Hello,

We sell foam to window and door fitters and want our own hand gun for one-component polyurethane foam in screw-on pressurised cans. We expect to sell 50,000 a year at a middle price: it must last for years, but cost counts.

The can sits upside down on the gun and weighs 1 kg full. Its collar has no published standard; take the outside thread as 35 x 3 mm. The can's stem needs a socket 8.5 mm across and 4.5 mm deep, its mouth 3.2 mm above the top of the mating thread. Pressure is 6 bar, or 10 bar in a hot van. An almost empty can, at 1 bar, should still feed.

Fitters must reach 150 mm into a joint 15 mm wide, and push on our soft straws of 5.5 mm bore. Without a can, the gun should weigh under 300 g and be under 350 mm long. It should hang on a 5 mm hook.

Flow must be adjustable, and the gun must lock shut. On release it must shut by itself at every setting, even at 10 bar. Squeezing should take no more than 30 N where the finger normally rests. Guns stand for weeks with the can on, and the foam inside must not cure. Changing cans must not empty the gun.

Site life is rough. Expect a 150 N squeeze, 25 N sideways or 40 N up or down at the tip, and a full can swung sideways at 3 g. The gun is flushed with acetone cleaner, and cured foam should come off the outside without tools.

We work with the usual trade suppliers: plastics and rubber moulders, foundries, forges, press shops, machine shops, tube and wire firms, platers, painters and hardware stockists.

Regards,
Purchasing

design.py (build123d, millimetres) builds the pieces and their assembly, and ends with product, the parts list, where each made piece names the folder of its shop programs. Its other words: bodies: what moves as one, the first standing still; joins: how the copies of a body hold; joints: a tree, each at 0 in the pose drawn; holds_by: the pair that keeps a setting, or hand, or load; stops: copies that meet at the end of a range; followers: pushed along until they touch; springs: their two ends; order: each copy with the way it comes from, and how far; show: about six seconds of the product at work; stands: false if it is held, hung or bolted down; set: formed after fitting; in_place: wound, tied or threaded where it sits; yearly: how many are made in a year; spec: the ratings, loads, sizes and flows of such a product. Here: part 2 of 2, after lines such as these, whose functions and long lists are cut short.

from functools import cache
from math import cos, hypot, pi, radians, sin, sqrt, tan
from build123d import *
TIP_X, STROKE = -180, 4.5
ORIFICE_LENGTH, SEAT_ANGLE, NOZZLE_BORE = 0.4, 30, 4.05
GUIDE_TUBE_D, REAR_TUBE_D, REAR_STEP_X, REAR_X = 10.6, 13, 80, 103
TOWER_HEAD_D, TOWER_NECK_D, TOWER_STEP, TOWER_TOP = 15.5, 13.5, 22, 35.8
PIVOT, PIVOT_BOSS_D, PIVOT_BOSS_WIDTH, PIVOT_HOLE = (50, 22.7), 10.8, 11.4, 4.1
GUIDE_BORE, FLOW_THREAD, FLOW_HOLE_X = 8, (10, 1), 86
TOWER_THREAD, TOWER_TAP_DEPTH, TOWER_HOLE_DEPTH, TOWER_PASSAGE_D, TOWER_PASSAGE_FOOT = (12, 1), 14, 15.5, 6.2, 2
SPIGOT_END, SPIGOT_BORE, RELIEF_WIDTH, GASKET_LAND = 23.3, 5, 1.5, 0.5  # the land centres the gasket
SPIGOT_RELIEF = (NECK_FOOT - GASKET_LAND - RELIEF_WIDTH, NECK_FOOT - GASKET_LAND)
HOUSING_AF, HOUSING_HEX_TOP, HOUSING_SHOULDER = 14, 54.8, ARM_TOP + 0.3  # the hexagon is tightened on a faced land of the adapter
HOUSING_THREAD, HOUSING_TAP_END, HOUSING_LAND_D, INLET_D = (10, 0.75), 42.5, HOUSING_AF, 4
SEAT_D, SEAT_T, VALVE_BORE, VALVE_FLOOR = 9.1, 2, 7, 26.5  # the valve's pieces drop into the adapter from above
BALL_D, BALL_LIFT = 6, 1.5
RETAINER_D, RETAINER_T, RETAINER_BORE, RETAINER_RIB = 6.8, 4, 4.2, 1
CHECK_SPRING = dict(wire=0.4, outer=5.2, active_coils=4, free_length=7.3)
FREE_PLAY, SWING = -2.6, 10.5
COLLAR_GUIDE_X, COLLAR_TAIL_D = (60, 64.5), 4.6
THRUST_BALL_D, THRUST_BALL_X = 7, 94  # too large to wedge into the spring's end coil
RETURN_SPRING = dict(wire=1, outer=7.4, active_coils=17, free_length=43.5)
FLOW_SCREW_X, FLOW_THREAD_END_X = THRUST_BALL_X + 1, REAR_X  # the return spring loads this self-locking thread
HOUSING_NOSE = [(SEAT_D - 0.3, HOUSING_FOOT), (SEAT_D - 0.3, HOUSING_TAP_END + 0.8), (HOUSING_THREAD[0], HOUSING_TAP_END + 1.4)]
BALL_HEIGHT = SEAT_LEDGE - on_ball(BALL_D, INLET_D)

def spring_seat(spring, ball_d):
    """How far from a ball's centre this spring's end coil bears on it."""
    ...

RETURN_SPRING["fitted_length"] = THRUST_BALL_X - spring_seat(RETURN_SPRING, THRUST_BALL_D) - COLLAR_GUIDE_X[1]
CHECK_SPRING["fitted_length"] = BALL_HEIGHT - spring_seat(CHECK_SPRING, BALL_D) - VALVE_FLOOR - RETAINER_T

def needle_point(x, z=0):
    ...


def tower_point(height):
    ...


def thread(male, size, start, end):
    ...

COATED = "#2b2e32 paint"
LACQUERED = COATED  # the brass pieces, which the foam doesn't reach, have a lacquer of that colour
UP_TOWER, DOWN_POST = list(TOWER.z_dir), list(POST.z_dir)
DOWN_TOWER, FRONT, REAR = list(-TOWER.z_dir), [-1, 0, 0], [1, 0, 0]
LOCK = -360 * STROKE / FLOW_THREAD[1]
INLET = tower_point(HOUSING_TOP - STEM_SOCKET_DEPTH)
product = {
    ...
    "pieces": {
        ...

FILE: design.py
        "Flow screw": {"folder": "flow_screw", "material": "brass C360", "finish": LACQUERED, "threads": [thread(True, FLOW_THREAD, FLOW_SCREW_X, FLOW_THREAD_END_X)]},
        "Trigger": {"folder": "trigger", "material": "stainless steel 304", "finish": COATED},
        "Pivot rivet": {"folder": "pivot_rivet", "material": "cold-heading steel C10C", "finish": "blackened steel", "set": True},

        "Adapter": {"folder": "adapter", "material": "aluminium A380", "finish": COATED, "threads": [
            thread(True, TOWER_THREAD, SPIGOT_END, SPIGOT_RELIEF[0]), thread(False, HOUSING_THREAD, HOUSING_TAP_END, HOUSING_SHOULDER)]},
        "Valve housing": {"folder": "valve_housing", "material": "aluminium 6061-T6", "finish": COATED, "threads": [thread(True, HOUSING_THREAD, HOUSING_NOSE[1][1], HOUSING_SHOULDER - RELIEF_WIDTH)]},
        "Seat washer": {"folder": "seat_washer", "material": "PTFE", "finish": "white plastic"},
        "Check spring": {"folder": "check_spring", "material": "stainless steel 304", "finish": "stainless steel"},
        "Retainer": {"folder": "retainer", "material": "acetal (POM)", "finish": "white plastic"},
        "Handle core": {"folder": "handle_core", "material": "PP", "finish": "#1c1c1e plastic"},
        "Grip skin": {"folder": "grip_skin", "material": "TPE", "finish": "#f8403f plastic"},
        "Barrel seal": {"bought": "aluminium sealing washer DIN 7603 A 10 x 14 x 1", "material": "aluminium 1050-H14", "finish": "aluminium", "grams": 0.2},
        "Gasket": {"bought": "fibre sealing washer 12 x 15.5 x 0.8", "material": "vulcanised fibre", "finish": "#d9574b plastic", "grams": 0.1},
        "Check ball": {"bought": "PTFE ball 6", "material": "PTFE", "finish": "white plastic", "grams": 0.25},
        "Thrust ball": {"bought": f"BALL {THRUST_BALL_D}"},
        "Stop pin": {"bought": "parallel pin ISO 2338 2 x 10", "material": "stainless steel 303", "finish": "stainless steel", "grams": 0.25},
        "Handle washer": {"bought": "plain washer 5.3 x 12 x 1", "material": "mild steel S235", "finish": "zinc steel", "grams": 0.7},
        "Handle bolt": {"bought": "ISO7045 M5x12"},
    },
    "bodies": {"frame": ["Body-1"], "trigger": ["Trigger-1", "Pivot rivet-1"], "needle": ["Needle-1", "Collar-1"], "ball": ["Check ball-1"],
               "knob": ["Flow screw-1", "Thrust ball-1"]},  # the thrust ball is free to turn in its cup
    "joins": [["Pivot rivet-1", "Trigger-1", "stake"], ["Grip skin-1", "Handle core-1", "overmould"],
              # glue is thread locker, which also seals the wet threads; on the packing screw a weak grade that lets it be taken up
              ["Nozzle-1", "Barrel-1", "glue"], ["Barrel nut-1", "Barrel-1", "glue"], ["Barrel-1", "Body-1", "glue"], ["Adapter-1", "Body-1", "glue"],
              ["Needle-1", "Collar-1", "glue"], ["Packing screw-1", "Body-1", "glue"], ["Handle bolt-1", "Body-1", "glue"],
              ["Stop pin-1", "Body-1", "glue"]],
    "joints": [
        {"name": "trigger", "type": "hinge", "on": "frame", "moves": "trigger", "at": needle_point(*PIVOT), "axis": [0, -1, 0], "range": [FREE_PLAY, SWING]},
        {"name": "needle", "type": "slide", "on": "frame", "moves": "needle", "at": needle_point(COLLAR_GUIDE_X[0]), "axis": REAR, "range": [0, STROKE]},
        {"name": "flow", "type": "screw", "on": "frame", "moves": "knob", "at": needle_point(REAR_X), "axis": REAR, "pitch": FLOW_THREAD[1], "range": [LOCK, 0],
         "holds_by": ["Flow screw-1", "Body-1"]},
        {"name": "check", "type": "slide", "on": "frame", "moves": "ball", "at": tower_point(BALL_HEIGHT), "axis": DOWN_TOWER, "range": [0, BALL_LIFT], "holds_by": "load"}],
    "followers": [{"joint": "needle", "between": ["Collar-1", "Trigger-1"], "toward": -1}],
    "stops": [{"joint": "needle", "at": 0, "between": ["Needle-1", "Nozzle-1"]},
              {"joint": "needle", "at": STROKE, "between": ["Collar-1", "Thrust ball-1"]},
              {"joint": "trigger", "at": FREE_PLAY, "between": ["Trigger-1", "Packing screw-1"]},
              {"joint": "trigger", "at": SWING, "between": ["Trigger-1", "Body-1"]},
              {"joint": "flow", "at": LOCK, "between": ["Thrust ball-1", "Collar-1"]},
              {"joint": "flow", "at": 0, "between": ["Flow screw-1", "Stop pin-1"]},
              {"joint": "check", "at": 0, "between": ["Check ball-1", "Seat washer-1"]},
              {"joint": "check", "at": BALL_LIFT, "between": ["Check ball-1", "Retainer-1"]}],
    "springs": [
        {"copy": "Return spring-1", "from": ["needle", needle_point(COLLAR_GUIDE_X[1])], "to": ["knob", needle_point(THRUST_BALL_X - spring_seat(RETURN_SPRING, THRUST_BALL_D))]},
        {"copy": "Check spring-1", "from": ["frame", tower_point(VALVE_FLOOR + RETAINER_T)], "to": ["ball", tower_point(BALL_HEIGHT - spring_seat(CHECK_SPRING, BALL_D))]}],
    "order": [
        {"put": ["Body-1"]},
        {"put": ["Packing ring-1"], "from": REAR, "travel": 85},
        {"put": ["Packing ring-2"], "from": REAR, "travel": 85},
        {"put": ["Packing screw-1"], "path": [[11, 0, 0], [0, -25, 0]]},
        {"group": "barrel", "steps": [
            {"put": ["Barrel-1"]},
            {"put": ["Barrel nut-1"], "from": REAR, "travel": 28},
            {"put": ["Barrel seal-1"], "from": REAR, "travel": 15}]},
        {"put": ["@barrel"], "from": FRONT, "travel": 18},
        {"put": ["Nozzle-1"], "from": FRONT, "travel": 12},
        {"put": ["Trigger-1"], "from": [0, 0, -1], "travel": 45},
        {"put": ["Pivot rivet-1"], "from": [0, -1, 0], "travel": 22},
        {"group": "needle", "steps": [{"put": ["Needle-1"]}, {"put": ["Collar-1"], "from": REAR, "travel": 18}]},
        {"put": ["@needle"], "from": REAR, "travel": 290},
        {"put": ["Return spring-1"], "from": REAR, "travel": 45},
        {"put": ["Thrust ball-1"], "from": REAR, "travel": 20},
        {"put": ["Flow screw-1"], "from": REAR, "travel": 15},
        {"put": ["Stop pin-1"], "from": [0, -1, 0], "travel": 15},
        {"put": ["Gasket-1"], "from": UP_TOWER, "travel": 10},
        {"put": ["Adapter-1"], "from": UP_TOWER, "travel": 18},
        *[{"put": [copy], "from": UP_TOWER, "travel": 40} for copy in ("Retainer-1", "Check spring-1", "Check ball-1", "Seat washer-1", "Valve housing-1")],
        {"group": "handle", "steps": [{"put": ["Handle core-1"]}, {"put": ["Grip skin-1"], "in_place": "poured"}]},
        {"put": ["@handle"], "from": DOWN_POST, "travel": 50},
        {"put": ["Handle washer-1"], "from": DOWN_POST, "travel": 100},
        {"put": ["Handle bolt-1"], "from": DOWN_POST, "travel": 100}],
    "show": [{"move": {"trigger": SWING, "check": BALL_LIFT}, "seconds": 1.2}, {"move": {"trigger": 0, "check": 0}, "seconds": 0.8},
             {"move": {"flow": LOCK / 2}, "seconds": 1.4}, {"move": {"trigger": SWING * 0.45, "check": BALL_LIFT / 2}, "seconds": 0.7},
             {"move": {"trigger": 0, "check": 0}, "seconds": 0.6}, {"move": {"flow": 0}, "seconds": 1.3}],
    "stands": False,

    "spec": {
        "size": [315, None, None], "grams": 244,
        "work": [{"drive": "trigger", "by": "finger", "out": "needle", "travel": STROKE}],
        "loads": [{"in": "Barrel-1", "bar": 10}, {"in": "Body-1", "bar": 10}, {"in": "Valve housing-1", "bar": 10},
                  {"on": "Adapter-1", "newtons": 30, "way": [0, 1, 0], "at": tower_point(190)},  # a full can, swung sideways at 3 g
                  {"on": "Nozzle-1", "newtons": 25, "way": [0, 1, 0]}, {"on": "Nozzle-1", "newtons": 40, "way": [0, 0, 1]}, {"joint": "trigger", "newtons": 150}],
        "flows": [{"of": "polyurethane foam", "bar": 6, "in": INLET, "out": needle_point(TIP_X + ORIFICE_LENGTH / 2), "bore": 1.5,
                   "open": {"trigger": SWING, "check": BALL_LIFT}, "shut": {"trigger": 0, "check": BALL_LIFT}},
                  # with the can off, the ball keeps in what the barrel holds
                  {"of": "polyurethane foam", "bar": 6, "in": tower_point(TOWER_STEP), "out": INLET, "open": {"check": BALL_LIFT}, "shut": {"check": 0}}]},
}
